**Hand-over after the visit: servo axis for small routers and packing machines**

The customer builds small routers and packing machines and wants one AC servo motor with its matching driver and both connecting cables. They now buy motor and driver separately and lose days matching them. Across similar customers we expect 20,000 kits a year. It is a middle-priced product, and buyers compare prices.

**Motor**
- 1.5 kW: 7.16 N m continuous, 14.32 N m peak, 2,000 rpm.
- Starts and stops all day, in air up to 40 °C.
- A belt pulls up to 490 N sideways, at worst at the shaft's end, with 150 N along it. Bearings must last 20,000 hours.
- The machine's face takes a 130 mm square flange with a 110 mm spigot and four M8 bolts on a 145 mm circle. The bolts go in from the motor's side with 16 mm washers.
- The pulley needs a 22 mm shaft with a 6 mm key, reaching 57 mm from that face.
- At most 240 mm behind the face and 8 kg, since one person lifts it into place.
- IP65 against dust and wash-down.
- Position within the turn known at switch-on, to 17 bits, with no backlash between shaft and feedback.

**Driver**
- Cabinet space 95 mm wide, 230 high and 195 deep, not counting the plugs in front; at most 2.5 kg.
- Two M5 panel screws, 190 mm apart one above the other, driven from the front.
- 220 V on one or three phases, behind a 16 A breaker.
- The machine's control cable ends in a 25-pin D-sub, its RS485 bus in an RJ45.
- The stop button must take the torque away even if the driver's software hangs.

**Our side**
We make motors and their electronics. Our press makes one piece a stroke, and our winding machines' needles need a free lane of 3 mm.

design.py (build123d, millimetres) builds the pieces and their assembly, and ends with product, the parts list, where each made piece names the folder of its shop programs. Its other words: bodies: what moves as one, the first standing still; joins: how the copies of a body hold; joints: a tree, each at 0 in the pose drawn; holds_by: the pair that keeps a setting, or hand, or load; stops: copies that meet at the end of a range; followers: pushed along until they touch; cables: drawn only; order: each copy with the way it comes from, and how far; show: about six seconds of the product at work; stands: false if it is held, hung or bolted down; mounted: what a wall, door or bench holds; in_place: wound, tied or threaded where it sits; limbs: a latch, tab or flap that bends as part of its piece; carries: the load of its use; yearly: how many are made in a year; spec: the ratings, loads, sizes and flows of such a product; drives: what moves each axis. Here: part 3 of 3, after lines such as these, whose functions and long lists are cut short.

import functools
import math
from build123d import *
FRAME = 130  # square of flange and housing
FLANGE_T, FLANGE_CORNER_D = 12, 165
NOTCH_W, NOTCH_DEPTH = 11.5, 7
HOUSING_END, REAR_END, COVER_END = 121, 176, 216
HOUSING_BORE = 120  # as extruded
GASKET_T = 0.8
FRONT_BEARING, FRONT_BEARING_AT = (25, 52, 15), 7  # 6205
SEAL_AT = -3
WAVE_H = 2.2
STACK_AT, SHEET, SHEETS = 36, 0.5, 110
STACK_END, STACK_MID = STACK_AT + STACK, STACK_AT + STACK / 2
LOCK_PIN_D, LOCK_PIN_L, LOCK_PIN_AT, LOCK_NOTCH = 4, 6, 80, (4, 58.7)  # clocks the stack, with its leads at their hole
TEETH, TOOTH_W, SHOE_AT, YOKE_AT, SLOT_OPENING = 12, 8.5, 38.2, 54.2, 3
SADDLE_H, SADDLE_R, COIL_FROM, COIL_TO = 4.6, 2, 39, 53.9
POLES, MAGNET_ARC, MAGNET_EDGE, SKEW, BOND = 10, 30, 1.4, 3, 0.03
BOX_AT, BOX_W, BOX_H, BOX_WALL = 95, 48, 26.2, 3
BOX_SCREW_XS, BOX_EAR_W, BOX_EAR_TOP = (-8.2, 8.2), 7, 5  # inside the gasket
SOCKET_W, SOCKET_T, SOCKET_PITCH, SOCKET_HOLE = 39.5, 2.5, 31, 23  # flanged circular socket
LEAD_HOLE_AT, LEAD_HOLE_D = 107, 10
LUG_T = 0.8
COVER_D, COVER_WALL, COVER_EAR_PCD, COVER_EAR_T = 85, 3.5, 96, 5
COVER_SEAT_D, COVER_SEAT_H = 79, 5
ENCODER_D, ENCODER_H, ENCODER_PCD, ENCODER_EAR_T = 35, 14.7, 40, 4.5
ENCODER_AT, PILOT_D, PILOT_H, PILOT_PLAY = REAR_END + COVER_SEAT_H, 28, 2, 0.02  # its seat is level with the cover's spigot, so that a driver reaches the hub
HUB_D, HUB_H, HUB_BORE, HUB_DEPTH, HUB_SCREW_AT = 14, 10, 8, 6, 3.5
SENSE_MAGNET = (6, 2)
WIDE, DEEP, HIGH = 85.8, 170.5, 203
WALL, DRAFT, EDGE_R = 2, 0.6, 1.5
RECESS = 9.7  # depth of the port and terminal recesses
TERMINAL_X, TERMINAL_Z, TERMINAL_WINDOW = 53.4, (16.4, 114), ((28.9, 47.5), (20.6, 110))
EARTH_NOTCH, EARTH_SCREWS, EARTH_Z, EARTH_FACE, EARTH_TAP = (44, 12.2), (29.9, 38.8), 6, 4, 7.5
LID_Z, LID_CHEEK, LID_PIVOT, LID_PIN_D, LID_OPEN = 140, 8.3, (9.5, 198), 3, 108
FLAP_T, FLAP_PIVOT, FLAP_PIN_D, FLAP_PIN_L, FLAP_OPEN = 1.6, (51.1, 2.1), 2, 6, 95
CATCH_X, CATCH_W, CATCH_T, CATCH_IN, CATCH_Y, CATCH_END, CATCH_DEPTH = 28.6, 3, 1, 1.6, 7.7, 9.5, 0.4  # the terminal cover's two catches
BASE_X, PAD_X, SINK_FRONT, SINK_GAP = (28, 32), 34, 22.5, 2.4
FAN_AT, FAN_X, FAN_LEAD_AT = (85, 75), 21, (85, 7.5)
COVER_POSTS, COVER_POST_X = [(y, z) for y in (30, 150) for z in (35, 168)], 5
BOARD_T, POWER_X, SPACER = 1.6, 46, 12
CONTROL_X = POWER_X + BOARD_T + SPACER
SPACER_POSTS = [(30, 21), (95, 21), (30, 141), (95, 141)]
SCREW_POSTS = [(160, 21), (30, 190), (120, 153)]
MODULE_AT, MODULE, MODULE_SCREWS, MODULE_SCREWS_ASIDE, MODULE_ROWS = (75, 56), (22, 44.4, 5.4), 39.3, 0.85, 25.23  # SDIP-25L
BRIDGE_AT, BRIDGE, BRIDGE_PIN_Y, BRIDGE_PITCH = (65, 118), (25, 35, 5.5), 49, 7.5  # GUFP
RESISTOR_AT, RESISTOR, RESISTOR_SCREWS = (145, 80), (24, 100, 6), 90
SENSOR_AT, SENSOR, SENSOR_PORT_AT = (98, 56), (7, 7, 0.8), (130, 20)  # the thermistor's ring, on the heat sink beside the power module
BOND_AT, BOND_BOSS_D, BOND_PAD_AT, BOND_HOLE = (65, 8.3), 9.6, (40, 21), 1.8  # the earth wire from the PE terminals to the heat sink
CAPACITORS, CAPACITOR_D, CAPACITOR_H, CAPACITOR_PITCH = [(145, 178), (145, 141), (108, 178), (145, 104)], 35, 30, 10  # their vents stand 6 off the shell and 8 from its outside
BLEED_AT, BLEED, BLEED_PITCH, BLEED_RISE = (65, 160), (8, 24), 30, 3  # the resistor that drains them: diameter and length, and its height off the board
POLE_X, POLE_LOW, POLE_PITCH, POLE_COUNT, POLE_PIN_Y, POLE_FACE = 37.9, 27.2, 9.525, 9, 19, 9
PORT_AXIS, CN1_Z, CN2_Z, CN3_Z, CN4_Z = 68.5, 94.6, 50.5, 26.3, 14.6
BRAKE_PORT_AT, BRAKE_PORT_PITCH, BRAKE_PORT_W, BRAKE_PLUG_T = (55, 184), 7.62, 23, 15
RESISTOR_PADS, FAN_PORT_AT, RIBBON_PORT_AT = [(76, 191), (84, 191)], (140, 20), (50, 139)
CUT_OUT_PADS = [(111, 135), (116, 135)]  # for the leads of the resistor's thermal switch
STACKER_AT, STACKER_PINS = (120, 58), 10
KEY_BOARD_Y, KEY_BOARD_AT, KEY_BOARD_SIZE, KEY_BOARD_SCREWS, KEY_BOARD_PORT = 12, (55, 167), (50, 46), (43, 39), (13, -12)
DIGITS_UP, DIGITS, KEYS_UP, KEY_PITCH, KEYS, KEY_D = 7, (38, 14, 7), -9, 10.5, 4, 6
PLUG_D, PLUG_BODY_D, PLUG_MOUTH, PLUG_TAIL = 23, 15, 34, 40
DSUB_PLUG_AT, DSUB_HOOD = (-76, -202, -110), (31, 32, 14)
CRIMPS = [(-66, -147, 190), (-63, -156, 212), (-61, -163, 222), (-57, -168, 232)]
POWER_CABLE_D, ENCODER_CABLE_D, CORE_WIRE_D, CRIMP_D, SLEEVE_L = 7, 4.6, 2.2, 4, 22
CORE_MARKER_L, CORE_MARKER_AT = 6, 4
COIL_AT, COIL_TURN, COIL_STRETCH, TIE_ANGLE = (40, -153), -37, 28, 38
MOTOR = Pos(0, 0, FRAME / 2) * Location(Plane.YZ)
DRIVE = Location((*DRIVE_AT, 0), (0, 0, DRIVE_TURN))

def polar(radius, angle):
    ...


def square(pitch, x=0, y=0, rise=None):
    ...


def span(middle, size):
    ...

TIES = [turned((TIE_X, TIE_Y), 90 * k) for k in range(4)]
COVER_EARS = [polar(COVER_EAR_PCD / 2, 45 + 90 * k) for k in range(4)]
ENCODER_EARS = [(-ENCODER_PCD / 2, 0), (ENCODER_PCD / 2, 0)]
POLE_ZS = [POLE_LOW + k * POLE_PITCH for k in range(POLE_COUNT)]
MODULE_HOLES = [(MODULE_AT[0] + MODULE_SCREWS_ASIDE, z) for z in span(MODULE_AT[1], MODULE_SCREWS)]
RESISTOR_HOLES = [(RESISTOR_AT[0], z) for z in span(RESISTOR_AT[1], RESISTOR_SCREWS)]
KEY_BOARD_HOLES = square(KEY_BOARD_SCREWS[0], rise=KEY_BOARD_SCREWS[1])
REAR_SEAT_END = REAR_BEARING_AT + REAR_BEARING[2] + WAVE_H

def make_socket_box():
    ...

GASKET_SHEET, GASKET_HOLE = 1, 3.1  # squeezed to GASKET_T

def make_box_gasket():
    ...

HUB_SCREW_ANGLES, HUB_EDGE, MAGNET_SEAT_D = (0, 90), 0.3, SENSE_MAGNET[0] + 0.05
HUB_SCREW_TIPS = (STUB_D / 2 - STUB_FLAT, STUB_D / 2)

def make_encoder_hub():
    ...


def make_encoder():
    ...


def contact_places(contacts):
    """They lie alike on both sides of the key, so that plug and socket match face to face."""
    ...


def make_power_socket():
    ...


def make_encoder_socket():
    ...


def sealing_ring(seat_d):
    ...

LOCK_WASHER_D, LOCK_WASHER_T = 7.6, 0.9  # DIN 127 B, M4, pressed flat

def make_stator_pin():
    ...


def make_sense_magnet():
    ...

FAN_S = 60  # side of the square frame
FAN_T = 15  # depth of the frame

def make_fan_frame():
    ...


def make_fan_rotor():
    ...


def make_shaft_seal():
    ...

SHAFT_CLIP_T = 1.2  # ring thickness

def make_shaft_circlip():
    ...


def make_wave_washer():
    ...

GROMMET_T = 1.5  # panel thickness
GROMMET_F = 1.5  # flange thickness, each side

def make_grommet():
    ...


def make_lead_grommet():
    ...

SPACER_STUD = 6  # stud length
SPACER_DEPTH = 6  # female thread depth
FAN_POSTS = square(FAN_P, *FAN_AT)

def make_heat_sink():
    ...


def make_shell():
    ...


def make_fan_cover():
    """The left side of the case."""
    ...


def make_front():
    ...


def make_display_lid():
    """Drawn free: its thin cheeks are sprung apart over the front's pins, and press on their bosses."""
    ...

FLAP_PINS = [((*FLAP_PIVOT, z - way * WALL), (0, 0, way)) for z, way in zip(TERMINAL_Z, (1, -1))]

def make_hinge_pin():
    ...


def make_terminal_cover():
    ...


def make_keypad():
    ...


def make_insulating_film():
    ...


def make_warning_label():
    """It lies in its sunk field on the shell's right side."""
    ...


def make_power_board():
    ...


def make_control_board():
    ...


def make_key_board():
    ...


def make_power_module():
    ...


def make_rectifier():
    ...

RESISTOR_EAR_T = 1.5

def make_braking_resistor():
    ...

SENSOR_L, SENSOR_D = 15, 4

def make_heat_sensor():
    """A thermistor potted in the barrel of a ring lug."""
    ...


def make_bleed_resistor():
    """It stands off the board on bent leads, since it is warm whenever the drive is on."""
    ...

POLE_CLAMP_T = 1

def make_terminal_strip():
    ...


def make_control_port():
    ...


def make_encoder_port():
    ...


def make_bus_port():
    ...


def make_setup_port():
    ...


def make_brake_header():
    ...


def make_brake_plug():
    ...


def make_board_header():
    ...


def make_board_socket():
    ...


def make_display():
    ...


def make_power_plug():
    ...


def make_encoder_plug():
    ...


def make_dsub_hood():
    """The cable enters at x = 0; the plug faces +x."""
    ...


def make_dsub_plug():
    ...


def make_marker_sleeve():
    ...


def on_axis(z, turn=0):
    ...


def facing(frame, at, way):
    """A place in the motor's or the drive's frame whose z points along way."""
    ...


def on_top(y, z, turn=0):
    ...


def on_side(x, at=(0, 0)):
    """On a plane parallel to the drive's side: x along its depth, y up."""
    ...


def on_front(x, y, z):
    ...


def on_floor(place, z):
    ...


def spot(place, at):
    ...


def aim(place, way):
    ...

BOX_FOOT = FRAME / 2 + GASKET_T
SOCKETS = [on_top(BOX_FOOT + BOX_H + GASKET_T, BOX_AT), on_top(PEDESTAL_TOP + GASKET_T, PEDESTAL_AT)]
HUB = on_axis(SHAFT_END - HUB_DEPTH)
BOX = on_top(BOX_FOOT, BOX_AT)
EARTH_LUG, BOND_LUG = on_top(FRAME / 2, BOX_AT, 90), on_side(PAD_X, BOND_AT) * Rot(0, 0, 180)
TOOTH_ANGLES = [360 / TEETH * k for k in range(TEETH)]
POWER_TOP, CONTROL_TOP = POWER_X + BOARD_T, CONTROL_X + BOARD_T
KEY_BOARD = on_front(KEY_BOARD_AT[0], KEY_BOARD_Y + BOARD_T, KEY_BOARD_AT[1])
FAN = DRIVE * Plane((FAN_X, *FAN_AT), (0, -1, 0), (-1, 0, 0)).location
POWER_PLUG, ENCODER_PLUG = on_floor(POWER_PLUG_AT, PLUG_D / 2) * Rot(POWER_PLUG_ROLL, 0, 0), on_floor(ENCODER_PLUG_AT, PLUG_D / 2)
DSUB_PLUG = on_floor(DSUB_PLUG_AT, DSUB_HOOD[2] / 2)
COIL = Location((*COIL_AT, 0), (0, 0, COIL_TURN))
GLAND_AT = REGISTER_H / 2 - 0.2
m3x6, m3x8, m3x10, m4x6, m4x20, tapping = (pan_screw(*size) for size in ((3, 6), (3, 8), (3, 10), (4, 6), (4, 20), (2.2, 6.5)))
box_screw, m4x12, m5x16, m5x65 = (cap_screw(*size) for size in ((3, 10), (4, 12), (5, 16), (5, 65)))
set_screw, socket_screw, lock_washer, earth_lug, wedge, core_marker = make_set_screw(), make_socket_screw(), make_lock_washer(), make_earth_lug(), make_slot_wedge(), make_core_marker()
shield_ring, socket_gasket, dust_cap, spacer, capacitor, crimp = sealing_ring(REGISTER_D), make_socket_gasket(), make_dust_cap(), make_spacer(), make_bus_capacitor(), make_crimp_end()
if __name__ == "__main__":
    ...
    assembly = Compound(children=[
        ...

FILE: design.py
        on_axis(FRONT_BEARING_AT - SHAFT_CLIP_T) * make_shaft_circlip(),  # Shaft circlip-1
        on_axis(REAR_SEAT_END - WAVE_H) * make_wave_washer(),  # Wave washer-1
        on_axis(SEAL_AT) * make_shaft_seal(),  # Shaft seal-1
        *[on_axis(z) * shield_ring for z in (FLANGE_T + GLAND_AT, HOUSING_END - GLAND_AT)],  # Shield ring
        on_axis(REAR_END + COVER_SEAT_H / 2 - 0.2) * sealing_ring(COVER_SEAT_D),  # Cover ring-1
        *[facing(MOTOR, (x, y, NOTCH_DEPTH), (0, 0, -1)) * m5x16 for x, y in TIES],  # Front shield screw
        *[facing(MOTOR, (x, y, REAR_END), (0, 0, 1)) * m5x65 for x, y in TIES],  # Rear shield screw
        HUB * make_encoder_hub(),  # Encoder hub-1
        HUB * Pos(0, 0, HUB_H - SENSE_MAGNET[1]) * make_sense_magnet(),  # Encoder magnet-1
        *[facing(HUB, (*polar(tip + 3, a), HUB_SCREW_AT), (*polar(1, a), 0)) * set_screw for a, tip in zip(HUB_SCREW_ANGLES, HUB_SCREW_TIPS)],  # Hub set screw
        on_axis(ENCODER_AT) * make_encoder(),  # Encoder-1
        *[on_axis(ENCODER_AT + ENCODER_EAR_T) * Pos(*at) * m3x10 for at in ENCODER_EARS],  # Encoder screw
        *[on_axis(REAR_END + COVER_EAR_T) * Pos(*at) * m4x12 for at in COVER_EARS],  # Cover screw
        *[place * earth_lug for place in (EARTH_LUG, BOND_LUG)],  # Earth lug
        *[place * lock_washer for place in (EARTH_LUG * Pos(0, 0, LUG_T), *[on_front(x, EARTH_FACE, EARTH_Z) for x in EARTH_SCREWS], BOND_LUG * Pos(0, 0, LUG_T))],  # Lock washer
        *[place * Pos(0, 0, LUG_T + LOCK_WASHER_T) * m4x6 for place in (EARTH_LUG, BOND_LUG)],  # Earth lug screw
        on_top(FRAME / 2, LOCK_PIN_AT) * make_stator_pin(),  # Stator pin-1
        on_top(FRAME / 2, LEAD_HOLE_AT) * make_lead_grommet(),  # Lead grommet-1
        on_top(BOX_FOOT - (GASKET_SHEET + GASKET_T) / 2, BOX_AT) * make_box_gasket(),  # Box gasket-1
        BOX * make_socket_box(),  # Socket box-1
        *[place * Pos(0, 0, -(GASKET_SHEET + GASKET_T) / 2) * socket_gasket for place in SOCKETS],  # Socket gasket
        SOCKETS[0] * make_power_socket(),  # Power socket-1
        SOCKETS[1] * make_encoder_socket(),  # Encoder socket-1
        *[on_top(BOX_FOOT + BOX_EAR_TOP, BOX_AT) * Pos(x, 0) * box_screw for x in BOX_SCREW_XS],  # Box screw
        *[place * Pos(*at, SOCKET_T) * socket_screw for place in SOCKETS for at in square(SOCKET_PITCH)],  # Socket screw
        *[place * Location((0, 0, SOCKET_T), (0, 0, turn)) * dust_cap for place, turn in zip(SOCKETS, (60, -30))],  # Dust cap
        DRIVE * make_heat_sink(),  # Heat sink-1
        on_side(BASE_X[1]) * make_insulating_film(),  # Insulating film-1
        on_side(BASE_X[0] + GROMMET_T, FAN_LEAD_AT) * make_grommet(),  # Grommet-1
        DRIVE * make_power_module(),  # Power module-1
        DRIVE * make_rectifier(),  # Rectifier-1
        DRIVE * make_braking_resistor(),  # Braking resistor-1
        *[on_side(PAD_X + t, at) * m3x10 for at, t in [*[(at, MODULE[2]) for at in MODULE_HOLES], (BRIDGE_AT, BRIDGE[2])]],  # Module screw
        *[on_side(PAD_X + RESISTOR_EAR_T, at) * m3x6 for at in RESISTOR_HOLES],  # Resistor screw
        on_side(PAD_X, SENSOR_AT) * make_heat_sensor(),  # Heat sensor-1
        on_side(PAD_X + SENSOR[2], SENSOR_AT) * m3x6,  # Sensor screw-1
        on_side(POWER_X) * make_power_board(),  # Power board-1
        *[on_side(POWER_TOP, at) * capacitor for at in CAPACITORS],  # Bus capacitor
        on_side(POWER_TOP, BLEED_AT) * make_bleed_resistor(),  # Bleed resistor-1
        DRIVE * make_terminal_strip(),  # Terminal strip-1
        *[on_front(POLE_X, POLE_FACE - POLE_CLAMP_T, z) * m4x6 for z in POLE_ZS],  # Terminal screw
        on_side(POWER_TOP, BRAKE_PORT_AT) * make_brake_header(),  # Brake header-1
        on_side(POWER_TOP, BRAKE_PORT_AT) * make_brake_plug(),  # Brake plug-1
        on_side(POWER_TOP, STACKER_AT) * make_board_header(),  # Board header-1
        *[on_side(POWER_TOP, at) * spacer for at in SPACER_POSTS],  # Board spacer
        *[on_side(x, at) * m3x6 for x, posts in ((POWER_TOP, SCREW_POSTS), (CONTROL_TOP, SPACER_POSTS)) for at in posts],  # Board screw
        on_side(CONTROL_X) * make_control_board(),  # Control board-1
        on_side(CONTROL_X, STACKER_AT) * make_board_socket(),  # Board socket-1
        on_front(PORT_AXIS, RECESS, CN1_Z) * make_control_port(),  # Control port-1
        on_front(PORT_AXIS, RECESS, CN2_Z) * make_encoder_port(),  # Encoder port-1
        on_front(PORT_AXIS, RECESS, CN3_Z) * make_bus_port(),  # Bus port-1
        on_front(PORT_AXIS, RECESS, CN4_Z) * make_setup_port(),  # Set-up port-1
        FAN * make_fan_frame(),  # Fan frame-1
        FAN * make_fan_rotor(),  # Fan rotor-1
        *[facing(DRIVE, (FAN_X - FAN_T, y, z), (-1, 0, 0)) * m4x20 for y, z in FAN_POSTS],  # Fan screw
        DRIVE * make_fan_cover(),  # Fan cover-1
        *[facing(DRIVE, (COVER_POST_X - WALL, y, z), (-1, 0, 0)) * m3x8 for y, z in COVER_POSTS],  # Fan cover screw
        DRIVE * make_shell(),  # Shell-1
        DRIVE * make_warning_label(),  # Warning label-1
        DRIVE * make_front(),  # Front-1
        KEY_BOARD * make_key_board(),  # Key board-1
        KEY_BOARD * Pos(0, DIGITS_UP, BOARD_T) * make_display(),  # Display-1
        KEY_BOARD * Pos(0, KEYS_UP, BOARD_T) * make_keypad(),  # Keypad-1
        *[facing(KEY_BOARD, (*at, 0), (0, 0, -1)) * tapping for at in KEY_BOARD_HOLES],  # Key board screw
        DRIVE * make_display_lid(),  # Display lid-1
        DRIVE * make_terminal_cover(),  # Terminal cover-1
        *[facing(DRIVE, at, way) * make_hinge_pin() for at, way in FLAP_PINS],  # Hinge pin
        *[on_front(x, EARTH_FACE - LOCK_WASHER_T, EARTH_Z) * m4x6 for x in EARTH_SCREWS],  # Earth screw
        POWER_PLUG * make_power_plug(),  # Power plug-1
        ENCODER_PLUG * make_encoder_plug(),  # Encoder plug-1
        DSUB_PLUG * make_dsub_hood(),  # D-sub hood-1
        DSUB_PLUG * Plane((DSUB_HOOD[1] + 1, 0, 0), (0, 0, -1), (1, 0, 0)).location * make_dsub_plug(),  # D-sub plug-1

        *[DSUB_PLUG * Pos(10, y, DSUB_HOOD[2] / 2 - 2.4) * m3x10 for y in span(0, 12)],  # Hood screw
        *[on_floor(place, CRIMP_D / 2) * crimp for place in CRIMPS],  # Crimp end
        *[facing(on_floor(place, CRIMP_D / 2), (-CORE_MARKER_AT, 0, 0), (-1, 0, 0)) * core_marker for place in CRIMPS],  # Core marker
        facing(DSUB_PLUG, (-1, 0, 0), (-1, 0, 0)) * make_marker_sleeve(),  # Marker sleeve-1
    ])


# ================================================================ Product
def copies(name, count, first=1):
    return [f"{name}-{k}" for k in range(first, first + count)]


def made(folder, material, finish, **more):
    return {"folder": folder, "material": material, "finish": finish, **more}


def bought(name, material, finish, grams, **more):
    return {"bought": name, "material": material, "finish": finish, "grams": grams, **more}


def thread(d, start, end, male=False):
    return {"male": male, "d": d, "pitch": {3: 0.5, 4: 0.7}[d], "from": list(start), "to": list(end)}


def put(names, way=None, travel=30):
    names = [names] if isinstance(names, str) else names
    return {"put": names, "from": way, "travel": travel} if way else {"put": names}


def group(name, *steps):
    return {"group": name, "steps": list(steps)}


def node(place, at, way):
    return ["frame", spot(place, at), aim(place, way)]


def cable(d, finish, *nodes):
    return {"d": d, "finish": finish, "through": list(nodes)}


def in_coil(turns, radius, z):
    """A point of the coiled cables, in the coil's frame."""
    angle = 2 * math.pi * turns
    return Vector(radius * math.cos(angle), (radius + COIL_STRETCH) * math.sin(angle), z)


def twist_tie(*marks):
    """A loop of tie wire round the coil's bundle, through marks of (radius, height)."""
    points = [in_coil(TIE_ANGLE / 360, *mark) for mark in marks]
    return [node(COIL, points[k % len(points)], points[(k + 1) % len(points)] - points[k - 1]) for k in range(len(points) + 1)]


def coiled(*marks):
    """The turns of a coiled cable through marks of (turns, radius, height), at every eighth of a turn."""
    def point(turns):
        (t0, r0, z0), (t1, r1, z1) = next((pair for pair in zip(marks, marks[1:]) if turns <= pair[1][0]), marks[-2:])
        share = (turns - t0) / (t1 - t0)
        return in_coil(turns, r0 + share * (r1 - r0), z0 + share * (z1 - z0))
    return [node(COIL, point(k / 8), point(k / 8 + 0.01) - point(k / 8 - 0.01)) for k in range(round(8 * marks[0][0]), round(8 * marks[-1][0]) + 1)]


COIL_END = STACK_END + SADDLE_H + 5


def coil_link(first, second, radius, rise):
    """A sleeved wire from one coil's end round to another's."""
    steps = (second - first + TEETH // 2 - 1) % TEETH - TEETH // 2 + 1
    way = math.copysign(1, steps)
    angles = [TOOTH_ANGLES[first] + 360 / TEETH * way * (k + 0.5) for k in range(abs(steps))]
    return cable(1.6, "amber plastic", node(MOTOR, (*polar(radius, TOOTH_ANGLES[first]), COIL_END), (0, 0, 1)),
                 *[node(MOTOR, (*polar(radius, a), COIL_END + rise), (*polar(way, a + 90), 0)) for a in angles], node(MOTOR, (*polar(radius, TOOTH_ANGLES[second]), COIL_END), (0, 0, -1)))


def socket_pin(k):
    return node(SOCKETS[0], (*contact_places(4)[k], -9), (0, 0, -1))


def phase_lead(finish, pin, level, hole, tooth, *between):
    """It lies in a loop in the socket box, so that the socket can be soldered 30 mm above the box."""
    loop = [((8.5, 10, level), (0.3, 1, 0)), ((0, 19, level), (-1, 0, 0)), ((-8, 7, level), (0.1, -1, 0)), ((hole[0], BOX_AT - LEAD_HOLE_AT - hole[1], 0), (0, 0, -1))]
    return cable(2, finish, socket_pin(pin), *[node(BOX, at, way) for at, way in loop], node(MOTOR, (hole[0], HOUSING_BORE / 2 - GROMMET_F, LEAD_HOLE_AT + hole[1]), (0, -1, 0)), *between,
                 node(MOTOR, (*polar(44, TOOTH_ANGLES[tooth]), COIL_END), (0, 0, -1)))


def sensor_lead(aside):
    y, z = SENSOR_PORT_AT[0] + 2 * aside, SENSOR_PORT_AT[1]
    return cable(0.9, "black plastic", node(on_side(PAD_X, SENSOR_AT), (aside, -SENSOR_L, SENSOR_D / 2), (0, -1, 0)), node(DRIVE, (PAD_X + 2, 108 + aside, 24), (0, 0.7, -1)), node(DRIVE, (PAD_X + 6, 121 + aside, 12), (1, 0.7, -0.3)),
                 node(DRIVE, (POWER_TOP + 7, y - 1, 12), (1, 0.2, 0)), node(DRIVE, (POWER_TOP + 12, y, 16), (0, 0, 1)), node(DRIVE, (POWER_TOP + 6, y, z), (-1, 0, 0)))


def fan_lead(finish, aside):
    y, z = FAN_LEAD_AT[0] + aside, FAN_LEAD_AT[1]
    return cable(1.2, finish, node(FAN, (-aside, -FAN_S / 2, 0.9), (0, -1, 0)), node(DRIVE, (FAN_X - 1, y, 20), (0, 0, -1)), node(DRIVE, (BASE_X[0] - 2, y, z), (1, 0, 0)), node(DRIVE, (BASE_X[1] + 2, y, z), (1, 0, 0)),
                 node(DRIVE, (POWER_X - aside, y + 7, z), (1, 0.8, 0)), node(DRIVE, (53 - aside, 122, z + 1), (0.2, 1, 0)), node(DRIVE, (65, FAN_PORT_AT[0] - 1 + aside, 15), (0, 0.3, 1)),
                 node(DRIVE, (POWER_TOP + 7, FAN_PORT_AT[0] + 1.8 * aside, FAN_PORT_AT[1]), (-1, 0, 0)))


def ribbon_core(finish, aside):
    """Its loop lets the front come off far enough to unplug it. It hangs beside the control board, which screens it from the live and hot parts."""
    loop = [((73, 30, 143), (0.2, 0.2, -1)), ((74, 32, 106), (0, 0, -1)), ((74, 41, 96), (0, 1, 0)), ((74, 50, 106), (0, 0, 1))]
    return cable(1, finish, node(KEY_BOARD, (KEY_BOARD_PORT[0] + aside, KEY_BOARD_PORT[1], -4), (0, 0, -1)), *[node(DRIVE, (x + aside, y, z), way) for (x, y, z), way in loop],
                 node(DRIVE, (CONTROL_TOP + 13, RIBBON_PORT_AT[0] - aside, RIBBON_PORT_AT[1] - 9), (0, 0, 1)), node(DRIVE, (CONTROL_TOP + 4.5, RIBBON_PORT_AT[0] - aside, RIBBON_PORT_AT[1]), (-1, 0, 0)))


FORE, AFT, ABOVE = [-1, 0, 0], [1, 0, 0], [0, 0, 1]
RIGHT, LEFT, BEFORE, BEHIND = (aim(DRIVE, way) for way in ((1, 0, 0), (-1, 0, 0), (0, -1, 0), (0, 1, 0)))
SHEATH_END, ORIGIN = Vector(-38, -141, POWER_CABLE_D / 2), Location()
CORE_COLOURS = ("black plastic", "#c8c832 plastic", "blue plastic", "brown plastic")  # U, earth, V, W
STATOR_SHEETS, ROTOR_SHEETS = copies("Stator lamination", SHEETS), copies("Rotor lamination", SHEETS)
COILS, LINERS, INSULATORS, MAGNETS = copies("Stator coil", TEETH), copies("Slot liner", TEETH), copies("Tooth insulator", 2 * TEETH), copies("Rotor magnet", 2 * POLES)
WEDGES, BUS_CAPACITORS = copies("Slot wedge", TEETH), copies("Bus capacitor", len(CAPACITORS))
PORTS = ["Control port-1", "Encoder port-1", "Bus port-1", "Set-up port-1"]
CATCHES = ("lower catch", "upper catch")
CASE_GREY = "#26272a plastic"
FAN_UNIT = "axial fan 60 x 60 x 15, 12 V, 28 m3/h"
DSUB_UNIT = "D-sub cable plug, 9 pins, with hood and jack screws"
AXIS = [0, 0, FRAME / 2]

product = {
    "name": "AC servo kit: 130 mm motor of 1.5 kW, 220 V drive and cables",
    "yearly": 20000,
    "pieces": {
        "Housing": made("housing", "aluminium 6063-T6", "black paint"),
        "Front shield": made("front_shield", "aluminium A380", "aluminium", inside="black paint"),
        "Rear shield": made("rear_shield", "aluminium A380", "black paint"),
        "Encoder cover": made("encoder_cover", "aluminium A380", "black paint"),
        "Socket box": made("socket_box", "aluminium A380", "black paint"),
        "Stator lamination": made("stator_lamination", "electrical steel M400-50A", "steel"),
        "Rotor lamination": made("rotor_lamination", "electrical steel M400-50A", "steel"),
        "Slot liner": made("slot_liner", "PET", "white plastic", flexible=True),  # the film is faced with aramid paper, for class F
        "Tooth insulator": made("tooth_insulator", "PA6-GF30 V0", "#e6dcc0 plastic"),
        "Slot wedge": made("slot_wedge", "PA6-GF30 V0", "#e6dcc0 plastic"),
        "Shaft": made("shaft", "steel C45", "bright steel"),
        "Encoder hub": made("encoder_hub", "brass C360", "brass"),
        "Box gasket": made("box_gasket", "rubber NBR", "black rubber"),
        "Socket gasket": made("socket_gasket", "rubber NBR", "black rubber"),
        "Heat sink": made("heat_sink", "aluminium A380", "aluminium"),
        "Shell": made("shell", "PC-ABS V0", CASE_GREY),
        "Front": made("front", "PC-ABS V0", CASE_GREY),
        "Fan cover": made("fan_cover", "PC-ABS V0", CASE_GREY),
        "Terminal cover": made("terminal_cover", "PC V0", CASE_GREY),
        "Display lid": made("display_lid", "PC V0", "#050507 plastic", flexible=True),
        "Keypad": made("keypad", "silicone", "grey rubber"),
        "Insulating film": made("insulating_film", "PC V0", "black plastic"),
        "Power board": made("power_board", "FR4", "green"),
        "Control board": made("control_board", "FR4", "green"),
        "Key board": made("key_board", "FR4", "green"),
        "Stator coil": bought("enamelled copper winding wire 1.25 mm, class F, 40 turns wound on the tooth", "copper", "copper", 72),
        "Rotor magnet": bought("sintered NdFeB arc magnet N38SH, 16.5 x 3.5 x 27.4", "NdFeB", "nickel", 9.6),
        "Magnet wrap": bought("glass fibre banding tape with epoxy, 0.3 mm", "glass fibre", "#c9c08a plastic", 6),
        "Key": bought("parallel key DIN6885 A 6 x 6 x 40, steel C45", "steel C45", "bright steel", 10.9),
        "Front bearing inner ring": {"bought": "BEARING 6205"},
        "Front bearing outer ring": {"bought": "BEARING 6205"},
        "Rear bearing inner ring": {"bought": "BEARING 6204"},
        "Rear bearing outer ring": {"bought": "BEARING 6204"},
        "Bore circlip": bought("bore circlip DIN 472 52 x 2, groove 55 x 2.15", "spring steel", "blackened spring steel", 8.8, flexible=True),
        "Shaft circlip": bought("shaft circlip DIN 471 25 x 1.2, groove 23.9 x 1.3", "spring steel", "blackened spring steel", 1.8, flexible=True),
        "Wave washer": bought("wave spring washer for bearing 6204, 46.6 x 39.2 x 0.6, free height 3.5, 90 N at 2.2", "spring steel", "bright steel", 2.3, flexible=True),
        "Shaft seal": bought("rotary shaft seal 25 x 40 x 7, type A, nbr", "rubber", "black rubber", 11.8),
        "Shield ring": bought("O-ring 120 x 1.5, NBR 70", "rubber NBR", "black rubber", 0.8),
        "Cover ring": bought("O-ring 76 x 1.5, NBR 70", "rubber NBR", "black rubber", 0.5),
        "Encoder": bought("magnetic absolute encoder 35 mm with a 28 mm pilot, 17 bit, RS485, 5 V 0.1 A", "plastic", "grey plastic", 20),
        "Encoder magnet": {"bought": "MAGNET 6x2"},  # magnetised across its diameter
        "Power socket": bought("circular flange socket M20, 4 pins, 500 V 25 A", "zinc", "black paint", 45),
        "Encoder socket": bought("circular flange socket M20, 7 pins, 250 V 10 A", "zinc", "black paint", 42),
        "Dust cap": bought("rubber dust cap 32 for circular sockets", "rubber", "black rubber", 4.5),
        "Grommet": bought("rubber grommet for a 6 mm hole, 6 x 4, 1.5 mm panel", "rubber", "black rubber", 0.23),
        "Lead grommet": bought("rubber grommet for a 10 mm hole, 10 x 7, 5 mm panel", "rubber", "black rubber", 0.55),
        "Earth lug": bought("bare ring terminal 1.5 mm2, M4", "copper, tinned", "tin", 0.6),
        # the motor's screws, the set screws among them, go in with thread lock
        "Front shield screw": {"bought": "ISO4762 M5x16", "finish": "zinc steel"},
        "Rear shield screw": {"bought": "ISO4762 M5x65"},
        "Cover screw": {"bought": "ISO4762 M4x12"},
        "Hub set screw": {"bought": "ISO4026 M3x3"},
        **{name: {"bought": "ISO7045 M3x6"} for name in ("Resistor screw", "Sensor screw", "Board screw")},
        "Fan cover screw": {"bought": "ISO7045 M3x8"},
        **{name: {"bought": "ISO7045 M3x10"} for name in ("Encoder screw", "Module screw", "Hood screw")},
        **{name: {"bought": "ISO7045 M4x6"} for name in ("Earth lug screw", "Terminal screw", "Earth screw")},
        "Box screw": {"bought": "ISO4762 M3x10"},
        "Socket screw": {"bought": "ISO10642 M3x8", "finish": "zinc steel"},
        "Lock washer": bought("spring lock washer M4, DIN 127 B, 4.1 x 7.6 x 0.9", "zinc steel", "zinc steel", 0.19),
        "Stator pin": bought("slotted spring pin ISO 8752 4 x 6, heavy duty, 11.24 kN", "spring steel", "blackened spring steel", 0.35),
        "Fan screw": {"bought": "ISO7045 M4x20"},
        "Hinge pin": bought("half-knurled pin for plastics 2 x 6, knurl 2.2, stainless", "stainless 303", "bright steel", 0.15),
        "Key board screw": {"bought": "TAPPING 2.2x6.5"},
        "Board spacer": bought("male-female hexagon standoff M3 x 12 + 6, 5.5 across flats, brass", "brass", "brass", 2.7, threads=[thread(3, (0, 0, -0.75), (0, 0, -SPACER_STUD), True), thread(3, (0, 0, SPACER), (0, 0, SPACER - SPACER_DEPTH))]),
        "Power module": bought("IGBT power module STGIPS30C60-H, 600 V, 30 A, 60 A peak", "epoxy", "black plastic", 14),
        "Rectifier": bought("three-phase bridge rectifier GUO40-08NO1, 800 V 40 A", "epoxy", "black plastic", 9),
        "Braking resistor": bought("metal-clad braking resistor 50 ohm 60 W, with a thermal switch that opens at 150 C", "aluminium", "aluminium", 35),
        "Heat sensor": bought("NTC thermistor 10k in a ring lug for M3, with leads and JST PH plug", "copper, tinned", "tin", 1.5),
        "Bus capacitor": bought("snap-in electrolytic capacitor 390 uF 400 V, 105 C, 35 x 30, 3.2 A ripple at 60 C", "aluminium", "black plastic", 41),
        "Bleed resistor": bought("metal-oxide resistor 68 kohm 5 W, 500 V, 8 x 24, leads bent to 30 mm", "epoxy", "grey plastic", 3),
        "Warning label": bought("printed polyester label 51 x 32 x 0.2, adhesive back: live capacitors, wait 5 minutes after switch-off before opening", "PET", "#f0c020 plastic", 0.5),
        "Terminal strip": bought("barrier terminal strip, 9 poles at 9.525 mm, right angle, 300 V 25 A", "PA66", "black plastic", 40, threads=[thread(4, (POLE_X, POLE_FACE - POLE_CLAMP_T, z), (POLE_X, POLE_FACE + 7, z)) for z in POLE_ZS]),
        "Brake header": bought("terminal header, 3 poles at 7.62 mm, 400 V 12 A", "PA66", "#5fd6a0 plastic", 2),
        "Brake plug": bought("plug-in screw terminal, 3 poles at 7.62 mm, 400 V 12 A, with bridge P to D", "PA66", "#5fd6a0 plastic", 6),
        "Board header": bought("board stacking header, 20 posts at 2.54 mm", "brass", "black plastic", 1.3),
        "Board socket": bought("board stacking socket, 20 contacts at 2.54 mm", "PBT", "black plastic", 1.6),
        "Control port": bought("D-sub board connector, 25 pins, right angle", "steel", "nickel", 16, inside="black plastic"),
        "Encoder port": bought("D-sub board connector, 9 sockets, right angle", "steel", "nickel", 9, inside="black plastic"),
        "Bus port": bought("RJ45 shielded board jack, 8 contacts", "brass", "nickel", 4, inside="black plastic"),
        "Set-up port": bought("IEEE 1394 board jack, 6 contacts, upright", "brass", "nickel", 3, inside="black plastic"),
        "Display": bought("LED display, five digits 9 mm, red, common cathode, 2 V 10 mA", "epoxy", "#3a0d0d plastic", 4),
        "Fan frame": bought(FAN_UNIT, "pbt, glass-filled", "black plastic", 24.4),
        "Fan rotor": bought(FAN_UNIT, "pbt, glass-filled, on a steel ring magnet", "dark grey plastic", 16.8),
        "Power plug": bought("circular right-angle cable plug M20, 4 sockets, 500 V 25 A", "zinc", "black paint", 55),
        "Encoder plug": bought("circular right-angle cable plug M20, 7 sockets, 250 V 10 A", "zinc", "black paint", 52),
        "D-sub hood": bought(DSUB_UNIT, "ABS", "black plastic", 7, threads=[thread(3, (10, y, DSUB_HOOD[2] / 2 - 2.4), (10, y, DSUB_HOOD[2] / 2 - 13.4)) for y in span(0, 12)]),
        "D-sub plug": bought(DSUB_UNIT, "steel", "nickel", 6),
        "Crimp end": bought("insulated crimp fork terminal M4, red, 0.5-1.5 mm2", "copper, tinned", "red plastic", 0.7),
        "Marker sleeve": bought("heat-shrink marker sleeve 6.4 x 22", "polyolefin", "white plastic", 0.3),
        "Core marker": bought("wire marker sleeve 2.2 x 6", "PVC", "white plastic", 0.04),
    },
    "bodies": {
        "frame": ["Housing-1"],
        "rotor": ["Shaft-1", "Key-1", *ROTOR_SHEETS, *MAGNETS, "Magnet wrap-1", "Front bearing inner ring-1", "Rear bearing inner ring-1", "Shaft circlip-1", "Encoder hub-1", "Encoder magnet-1", *copies("Hub set screw", 2)],
        "lid": ["Display lid-1"],
        "flap": ["Terminal cover-1", *copies("Hinge pin", 2)],
        "impeller": ["Fan rotor-1"],
    },
    "joins": [
        *[[sheet, "Housing-1", "press"] for sheet in STATOR_SHEETS],  # the hot housing is shrunk over the stack, whose sheets also hold each other by their interlocks
        *[[sheet, under, "press"] for under, sheet in zip(ROTOR_SHEETS, ROTOR_SHEETS[1:])],  # by their interlocks, so that the core goes onto the shaft as one
        *[[sheet, "Shaft-1", "press"] for sheet in ROTOR_SHEETS],
        *[[INSULATORS[k + end], COILS[k], "glue"] for k in range(TEETH) for end in (0, TEETH)],  # impregnating varnish bonds coils, insulators, liners, wedges and stack into one
        *[[LINERS[k], other[k], "glue"] for other in (COILS, WEDGES) for k in range(TEETH)],
        *[[name, ROTOR_SHEETS[SHEETS // 4 + k // POLES * SHEETS // 2], "glue"] for k, name in enumerate(MAGNETS)],  # each is bonded to all the sheets under it
        ["Magnet wrap-1", MAGNETS[0], "glue"],  # and to all the other magnets
        *[[name, "Shaft-1", "press"] for name in ("Key-1", "Front bearing inner ring-1", "Rear bearing inner ring-1")],
        ["Stator pin-1", "Housing-1", "press"], ["Front bearing outer ring-1", "Front shield-1", "press"], ["Shaft seal-1", "Front shield-1", "press"], ["Encoder magnet-1", "Encoder hub-1", "glue"],
        ["Dust cap-1", "Power socket-1", "press"], ["Dust cap-2", "Encoder socket-1", "press"],
        ["Insulating film-1", "Heat sink-1", "glue"], ["Warning label-1", "Shell-1", "glue"],  # by their adhesive backs
        # the capacitors are also bedded in silicone, and the three power parts lie on heat-sink paste
        *[[name, "Power board-1", "solder"] for name in (*BUS_CAPACITORS, "Bleed resistor-1", "Terminal strip-1", "Brake header-1", "Board header-1", "Power module-1", "Rectifier-1")],
        *[[name, "Control board-1", "solder"] for name in (*PORTS, "Board socket-1")],
        ["Display-1", "Key board-1", "solder"],
        ["Brake plug-1", "Brake header-1", "press"],  # its contacts grip, and it latches
        *[[name, "Terminal cover-1", "press"] for name in copies("Hinge pin", 2)], ["Shell-1", "Heat sink-1", "snap"], ["Front-1", "Shell-1", "snap"],
    ],
    "joints": [
        {"name": "shaft", "type": "hinge", "on": "frame", "moves": "rotor", "at": AXIS, "axis": AFT},
        {"name": "lid", "type": "hinge", "on": "frame", "moves": "lid", "at": spot(DRIVE, (WIDE / 2, *LID_PIVOT)), "axis": LEFT, "range": [0, LID_OPEN], "holds_by": ["Display lid-1", "Front-1"]},
        {"name": "terminal cover", "type": "hinge", "on": "frame", "moves": "flap", "at": spot(DRIVE, (*FLAP_PIVOT, sum(TERMINAL_Z) / 2)), "axis": ABOVE, "range": [0, FLAP_OPEN], "holds_by": ["Terminal cover-1", "Front-1"]},
        {"name": "fan", "type": "hinge", "on": "frame", "moves": "impeller", "at": spot(FAN, (0, 0, 0)), "axis": LEFT},
    ],
    "limbs": [{"name": name, "of": "Terminal cover-1", "box": [[CATCH_X - CATCH_W, FLAP_T + 0.2, wall - 3], [CATCH_X + CATCH_W, RECESS + 1, wall + 3]], "at": spot(DRIVE, (CATCH_X, FLAP_T, wall + way * CATCH_IN)),
               "axis": aim(DRIVE, (way, 0, 0)), "range": [0, 6]} for name, wall, way in zip(CATCHES, TERMINAL_Z, (1, -1))],
    "followers": [{"joint": name, "between": ["Terminal cover-1", "Front-1"], "toward": -1} for name in CATCHES],
    "stops": [
        *[{"joint": "lid", "at": at, "between": ["Display lid-1", "Front-1"]} for at in (0, LID_OPEN)],
        *[{"joint": "terminal cover", "at": at, "between": ["Terminal cover-1", "Front-1"]} for at in (0, FLAP_OPEN)],
    ],
    # 12 slots, 10 poles, 160 turns a phase: 0.9 N m per ampere when warm, 59 V per 1,000 rpm; 8 A rated, 16 A peak, direct drive at 2,000 rpm
    "drives": [{"joint": "shaft", "by": [COILS[0], MAGNETS[0]], "rated": 7.16, "peak": 14.32, "speed": 12000, "brake": False}],
    # Supply rails:
    #   220 V mains, 7 A on three phases or 14 A on one: terminals L1, L2, L3 with a varistor between each two, behind the machine's 16 A breaker and contactor
    #   311 V bus, 8 A (16 A peak): rectifier, 20 A fuse, varistor, precharge thermistor (91 J of its 240) and relay, 1,560 uF (on one phase, 3 A of ripple in each can) with a 68 kohm bleed resistor across them,
    #     Y capacitors to earth; feeds power module and braking chopper
    #   12 V, 0.85 A, isolated: supply module A1; fan, the isolators' 3.3 V, and the control board, which makes 5 V 0.5 A and 3.3 V from it
    #   15 V, 0.66 A, on the bus's minus: converter A2, with reinforced insulation of 5 kV; gate drivers, relay and, through a regulator, the isolators' 5 V
    # Motor: power module, terminals U, V, W, PE, power cable 4 x 1.5 mm2, power socket, three leads and the earth lead.
    # Encoder: 5 V and RS485 from CN2, encoder cable, encoder socket, encoder lead. Fan: 12 V from the power board, fan lead.
    # The RS485 pairs to the encoder (CN2) and to the machine (CN3) each have a TVS array at their port.
    # Braking resistor: chopper and green plug, two leads; its thermal switch, on two more, drops the relay, and the precharge thermistor then shuts off the current.
    # Heat sensor: two leads to the power board; the controller trips at 85 C. Keys and display: ribbon. No brake is fitted.
    # Earth: two screws in the heat sink; a wire with a screw of its own joins it to the PE terminals, and a post to the D-subs' shells; in the motor, a screw of its own in the housing.
    # The machine's stop button and limit switches come in on CN1, whose enable input shuts the gate pulses' buffer, whatever the controller does. Its four outputs sink 50 mA.
    "cables": [
        cable(POWER_CABLE_D, "black rubber", node(POWER_PLUG, (0, PLUG_TAIL - 9, 0), (0, 1, 0)), node(POWER_PLUG, (0, PLUG_TAIL, 0), (0, 1, 0)),
              *coiled((0, 58, 16), (0.125, 57, 12), (2.625, 37, 12), (2.875, 37, 5), (5.5, 58, 5)), node(ORIGIN, SHEATH_END, (-1, -0.6, 0))),
        *[cable(CORE_WIRE_D, colour, node(ORIGIN, SHEATH_END, (-1, -0.6, 0)), *[node(on_floor(place, CRIMP_D / 2), (x, 0, 0), (1, 0, 0)) for x in (-CORE_MARKER_AT - CORE_MARKER_L, 7)]) for colour, place in zip(CORE_COLOURS, CRIMPS)],
        cable(ENCODER_CABLE_D, "black rubber", node(ENCODER_PLUG, (0, PLUG_TAIL - 9, 0), (0, 1, 0)), node(ENCODER_PLUG, (0, PLUG_TAIL, 0), (0, 1, 0)),
              *coiled((0, 64.5, 14), (0.125, 58, 18), (3.25, 37, 18), (3.5, 23, 9), (3.75, 27, 14), (4, 35, 22.6), (4.375, 54, 22.6), (4.5, 62, 16)),
              node(DSUB_PLUG, (-SLEEVE_L - 2, 0, 0), (1, 0, 0)), node(DSUB_PLUG, (9, 0, 0), (1, 0, 0))),
        cable(1.4, "white plastic", *twist_tie((47, 0.7), (59, 2), (62.5, 12), (57, 22), (42, 25.8), (33, 17), (35, 3))),
        phase_lead("black plastic", 2, 11.8, (1.5, -0.9), 1, node(MOTOR, (22, 38, 111), (1, -0.7, 0))),
        phase_lead("blue plastic", 3, 13.8, (0, 1.7), 3, node(MOTOR, (0, 51, 108.5), (0, -1, -0.1))),
        phase_lead("brown plastic", 1, 9.8, (-1.5, -0.9), 4, node(MOTOR, (-11, 47, 109), (-1, -0.9, 0))),
        cable(2, CORE_COLOURS[1], socket_pin(0), *[node(BOX, at, way) for at, way in (((3, 7, 6), (1, 0.2, -0.5)), ((12, 6.5, 4), (1, 0, 0)), ((18.5, 13, 4), (0, 1, 0)), ((12, 19.5, 3.5), (-1, 0, -0.1)))],
              node(EARTH_LUG, (11, 0, 1.65), (-1, 0, 0))),
        # four coils in series a phase, by tooth and sense: U 1+ 0- 6+ 7-, V 3- 2+ 8- 9+, W 4- 5+ 11- 10+; the last two links make the star point
        *[coil_link(*link) for link in ((1, 0, 48, 7), (0, 6, 42, 9), (6, 7, 48, 7), (3, 2, 48, 7), (2, 8, 45, 17), (8, 9, 48, 7), (4, 5, 48, 7), (5, 11, 45, 13), (11, 10, 48, 7), (7, 9, 42, 7), (9, 10, 42, 7))],
        # this lead goes once round the encoder, so that its socket can be drawn out and unsoldered
        cable(3.5, "grey plastic", node(MOTOR, (0, ENCODER_D / 2, ENCODER_AT + 7), (0, 1, 0)), *[node(MOTOR, (*polar(30, a), ENCODER_AT + 7 + (a - 135) / 30), (*polar(1, a + 90), 0)) for a in range(135, 406, 45)],
              node(SOCKETS[1], (0, 0, -9), (0, 0, 1))),
        fan_lead("red plastic", 0.7), fan_lead("black plastic", -0.7), sensor_lead(0.5), sensor_lead(-0.5),
        cable(CORE_WIRE_D, CORE_COLOURS[1], node(BOND_LUG, (11, 0, 1.65), (1, 0, 0)), node(DRIVE, (PAD_X + 2, BOND_PAD_AT[0] + 3, 14), (0.1, -0.7, 1)), node(DRIVE, (POWER_X, *BOND_PAD_AT), (1, 0, 0))),
        *[cable(2, "white plastic", node(DRIVE, (PAD_X + 3, RESISTOR_AT[0] - RESISTOR[0] / 2, z), (0, -1, 0.3)), node(DRIVE, (PAD_X + 2, y + 24, 156), (0, -0.7, 1)), node(DRIVE, (PAD_X + 2, y, top - 12), (0, 0, 1)), node(DRIVE, (POWER_X, y, top), (1, 0, 0)))
          for z, (y, top) in zip((104, 110), RESISTOR_PADS)],
        *[cable(1.2, "blue plastic", node(DRIVE, (PAD_X + 4.5, RESISTOR_AT[0] - RESISTOR[0] / 2, z), (0, -1, 0.3)), node(DRIVE, (PAD_X + 5.5, y + 3, top - 7), (0.1, -0.5, 1)), node(DRIVE, (POWER_X, y, top), (1, 0, 0)))
          for z, (y, top) in zip((115, 118), CUT_OUT_PADS)],
        *[ribbon_core(colour, 1.25 * (k - 2.5)) for k, colour in enumerate(("red plastic", "black plastic", *["grey plastic"] * 4))],
    ],
    "order": [
        put("Housing-1"),
        group("stator", put(STATOR_SHEETS[0]), *[put(sheet, AFT, 5) for sheet in STATOR_SHEETS[1:]], put(LINERS, AFT, 60), put(INSULATORS[:TEETH], FORE, 15), put(INSULATORS[TEETH:], AFT, 15), {"put": COILS, "in_place": "wound"},
              put(WEDGES, FORE, 75)),
        put("@stator", FORE, 100), put("Stator pin-1", ABOVE), put("Lead grommet-1", ABOVE),
        group("rotor core", put(ROTOR_SHEETS[0]), *[put(sheet, AFT, 5) for sheet in ROTOR_SHEETS[1:]]),
        group("rotor", put("Shaft-1"), put("@rotor core", FORE, 150), put(MAGNETS[POLES:], FORE, 60), put(MAGNETS[:POLES], FORE, 35), {"put": ["Magnet wrap-1"], "in_place": "wound"},
              put(["Rear bearing inner ring-1", "Rear bearing outer ring-1"], AFT, 40)),
        group("drive end", put("Front shield-1"), put(["Front bearing inner ring-1", "Front bearing outer ring-1"], AFT), put("Bore circlip-1", AFT), put("Shield ring-1", AFT), put("@rotor", AFT, 95),
              put("Shaft circlip-1", FORE, 70), put("Shaft seal-1", FORE, 70), put("Key-1", [0, 1, 0], 10)),
        put("@drive end", FORE, 180), put(copies("Front shield screw", 4), FORE),
        group("rear end", put("Rear shield-1"), put("Wave washer-1", FORE, 60), put("Shield ring-2", FORE), put("Cover ring-1", AFT)),
        put("@rear end", AFT, 75), put(copies("Rear shield screw", 4), AFT, 70),
        put("Earth lug-1", ABOVE), put("Lock washer-1", ABOVE), put("Earth lug screw-1", ABOVE), put("Box gasket-1", ABOVE), put("Socket box-1", ABOVE), put(copies("Box screw", 2), ABOVE, 40),
        put("Socket gasket-1", ABOVE), put("Power socket-1", ABOVE), put(copies("Socket screw", 4), ABOVE),
        group("hub", put("Encoder hub-1"), put("Encoder magnet-1", AFT)), put("@hub", AFT),
        *[put(name, aim(HUB, (*polar(1, a), 0)), 8) for name, a in zip(copies("Hub set screw", 2), HUB_SCREW_ANGLES)],
        put("Encoder-1", AFT), put(copies("Encoder screw", 2), AFT), put("Encoder cover-1", AFT), put(copies("Cover screw", 4), AFT, 45),
        put("Socket gasket-2", ABOVE), put("Encoder socket-1", ABOVE), put(copies("Socket screw", 4, 5), ABOVE), put(copies("Dust cap", 2), ABOVE),
        # module and rectifier are soldered with the board, in a nest that has the heat sink's heights and holes, and screwed down afterwards
        group("power board", put("Power board-1"), put([*BUS_CAPACITORS, "Bleed resistor-1", "Brake header-1", "Board header-1"], RIGHT), put(["Terminal strip-1", "Power module-1", "Rectifier-1"], LEFT), put(copies("Terminal screw", POLE_COUNT), BEFORE)),
        group("control board", put("Control board-1"), put(PORTS, RIGHT), put("Board socket-1", LEFT)),
        group("key board", put("Key board-1"), put("Display-1", BEFORE)),
        group("drive", put("Heat sink-1"), put("Insulating film-1", RIGHT), put("Grommet-1", RIGHT), put(["Braking resistor-1", "Heat sensor-1"], RIGHT), put([*copies("Resistor screw", 2), "Sensor screw-1"], RIGHT),
              put("@power board", RIGHT), put(copies("Module screw", 3), RIGHT), put([*copies("Board spacer", 4), *copies("Board screw", 3)], RIGHT, 45),
              put("Earth lug-2", RIGHT), put("Lock washer-4", RIGHT), put("Earth lug screw-2", RIGHT), put("@control board", RIGHT), put(copies("Board screw", 4, 4), RIGHT),
              put(["Fan frame-1", "Fan rotor-1"], LEFT), put(copies("Fan screw", 4), LEFT), put("Fan cover-1", LEFT), put(copies("Fan cover screw", 4), LEFT),
              put("Shell-1", RIGHT, 65), put("Warning label-1", RIGHT)),
        put("@drive", ABOVE, 210),
        group("front", put("Front-1"), put("Keypad-1", BEHIND), put("@key board", BEHIND), put(copies("Key board screw", 4), BEHIND), put("Display lid-1", BEFORE), put("Terminal cover-1", BEFORE),
              *[{"put": [name], "path": [[0, 0, -way[2] * (FLAP_PIN_L + 0.4)], [30 * v for v in BEHIND]]} for name, (_, way) in zip(copies("Hinge pin", 2), FLAP_PINS)]),
        put("@front", BEFORE, 40), put("Brake plug-1", ABOVE), put(copies("Lock washer", 2, 2), BEFORE), put(copies("Earth screw", 2), BEFORE),
        put(["D-sub hood-1", "D-sub plug-1"], ABOVE), put(copies("Hood screw", 2), ABOVE), put(["Power plug-1", "Encoder plug-1", *copies("Crimp end", 4), *copies("Core marker", 4), "Marker sleeve-1"], ABOVE),
    ],
    "show": [
        {"move": {"lid": 100, "terminal cover": 85}, "seconds": 1},
        {"move": {"shaft": 90, "fan": 360}, "seconds": 0.7},
        {"move": {"shaft": -90, "fan": 720}, "seconds": 0.7},
        {"move": {"shaft": 1440, "fan": 3600}, "seconds": 2.6, "steady": True},
        {"move": {"lid": 0, "terminal cover": 0}, "seconds": 1},
    ],
    "carries": [{"on": ["Shaft-1"], "newtons": 490}],
    "stands": False, "mounted": ["Front shield-1", "Heat sink-1"],  # in use the flange and the foot are bolted to the machine
    "spec": {
        "grams": 10200,  # motor 7.1 kg, drive 2.15 kg, and an estimate of 1 kg for the cables
        "volts": 220, "watts": 1500,
        "mates": [["Front shield-1", "PCD 145"]],
        "loads": [{"joint": "shaft", "newton_metres": 14.32}],
    },
}
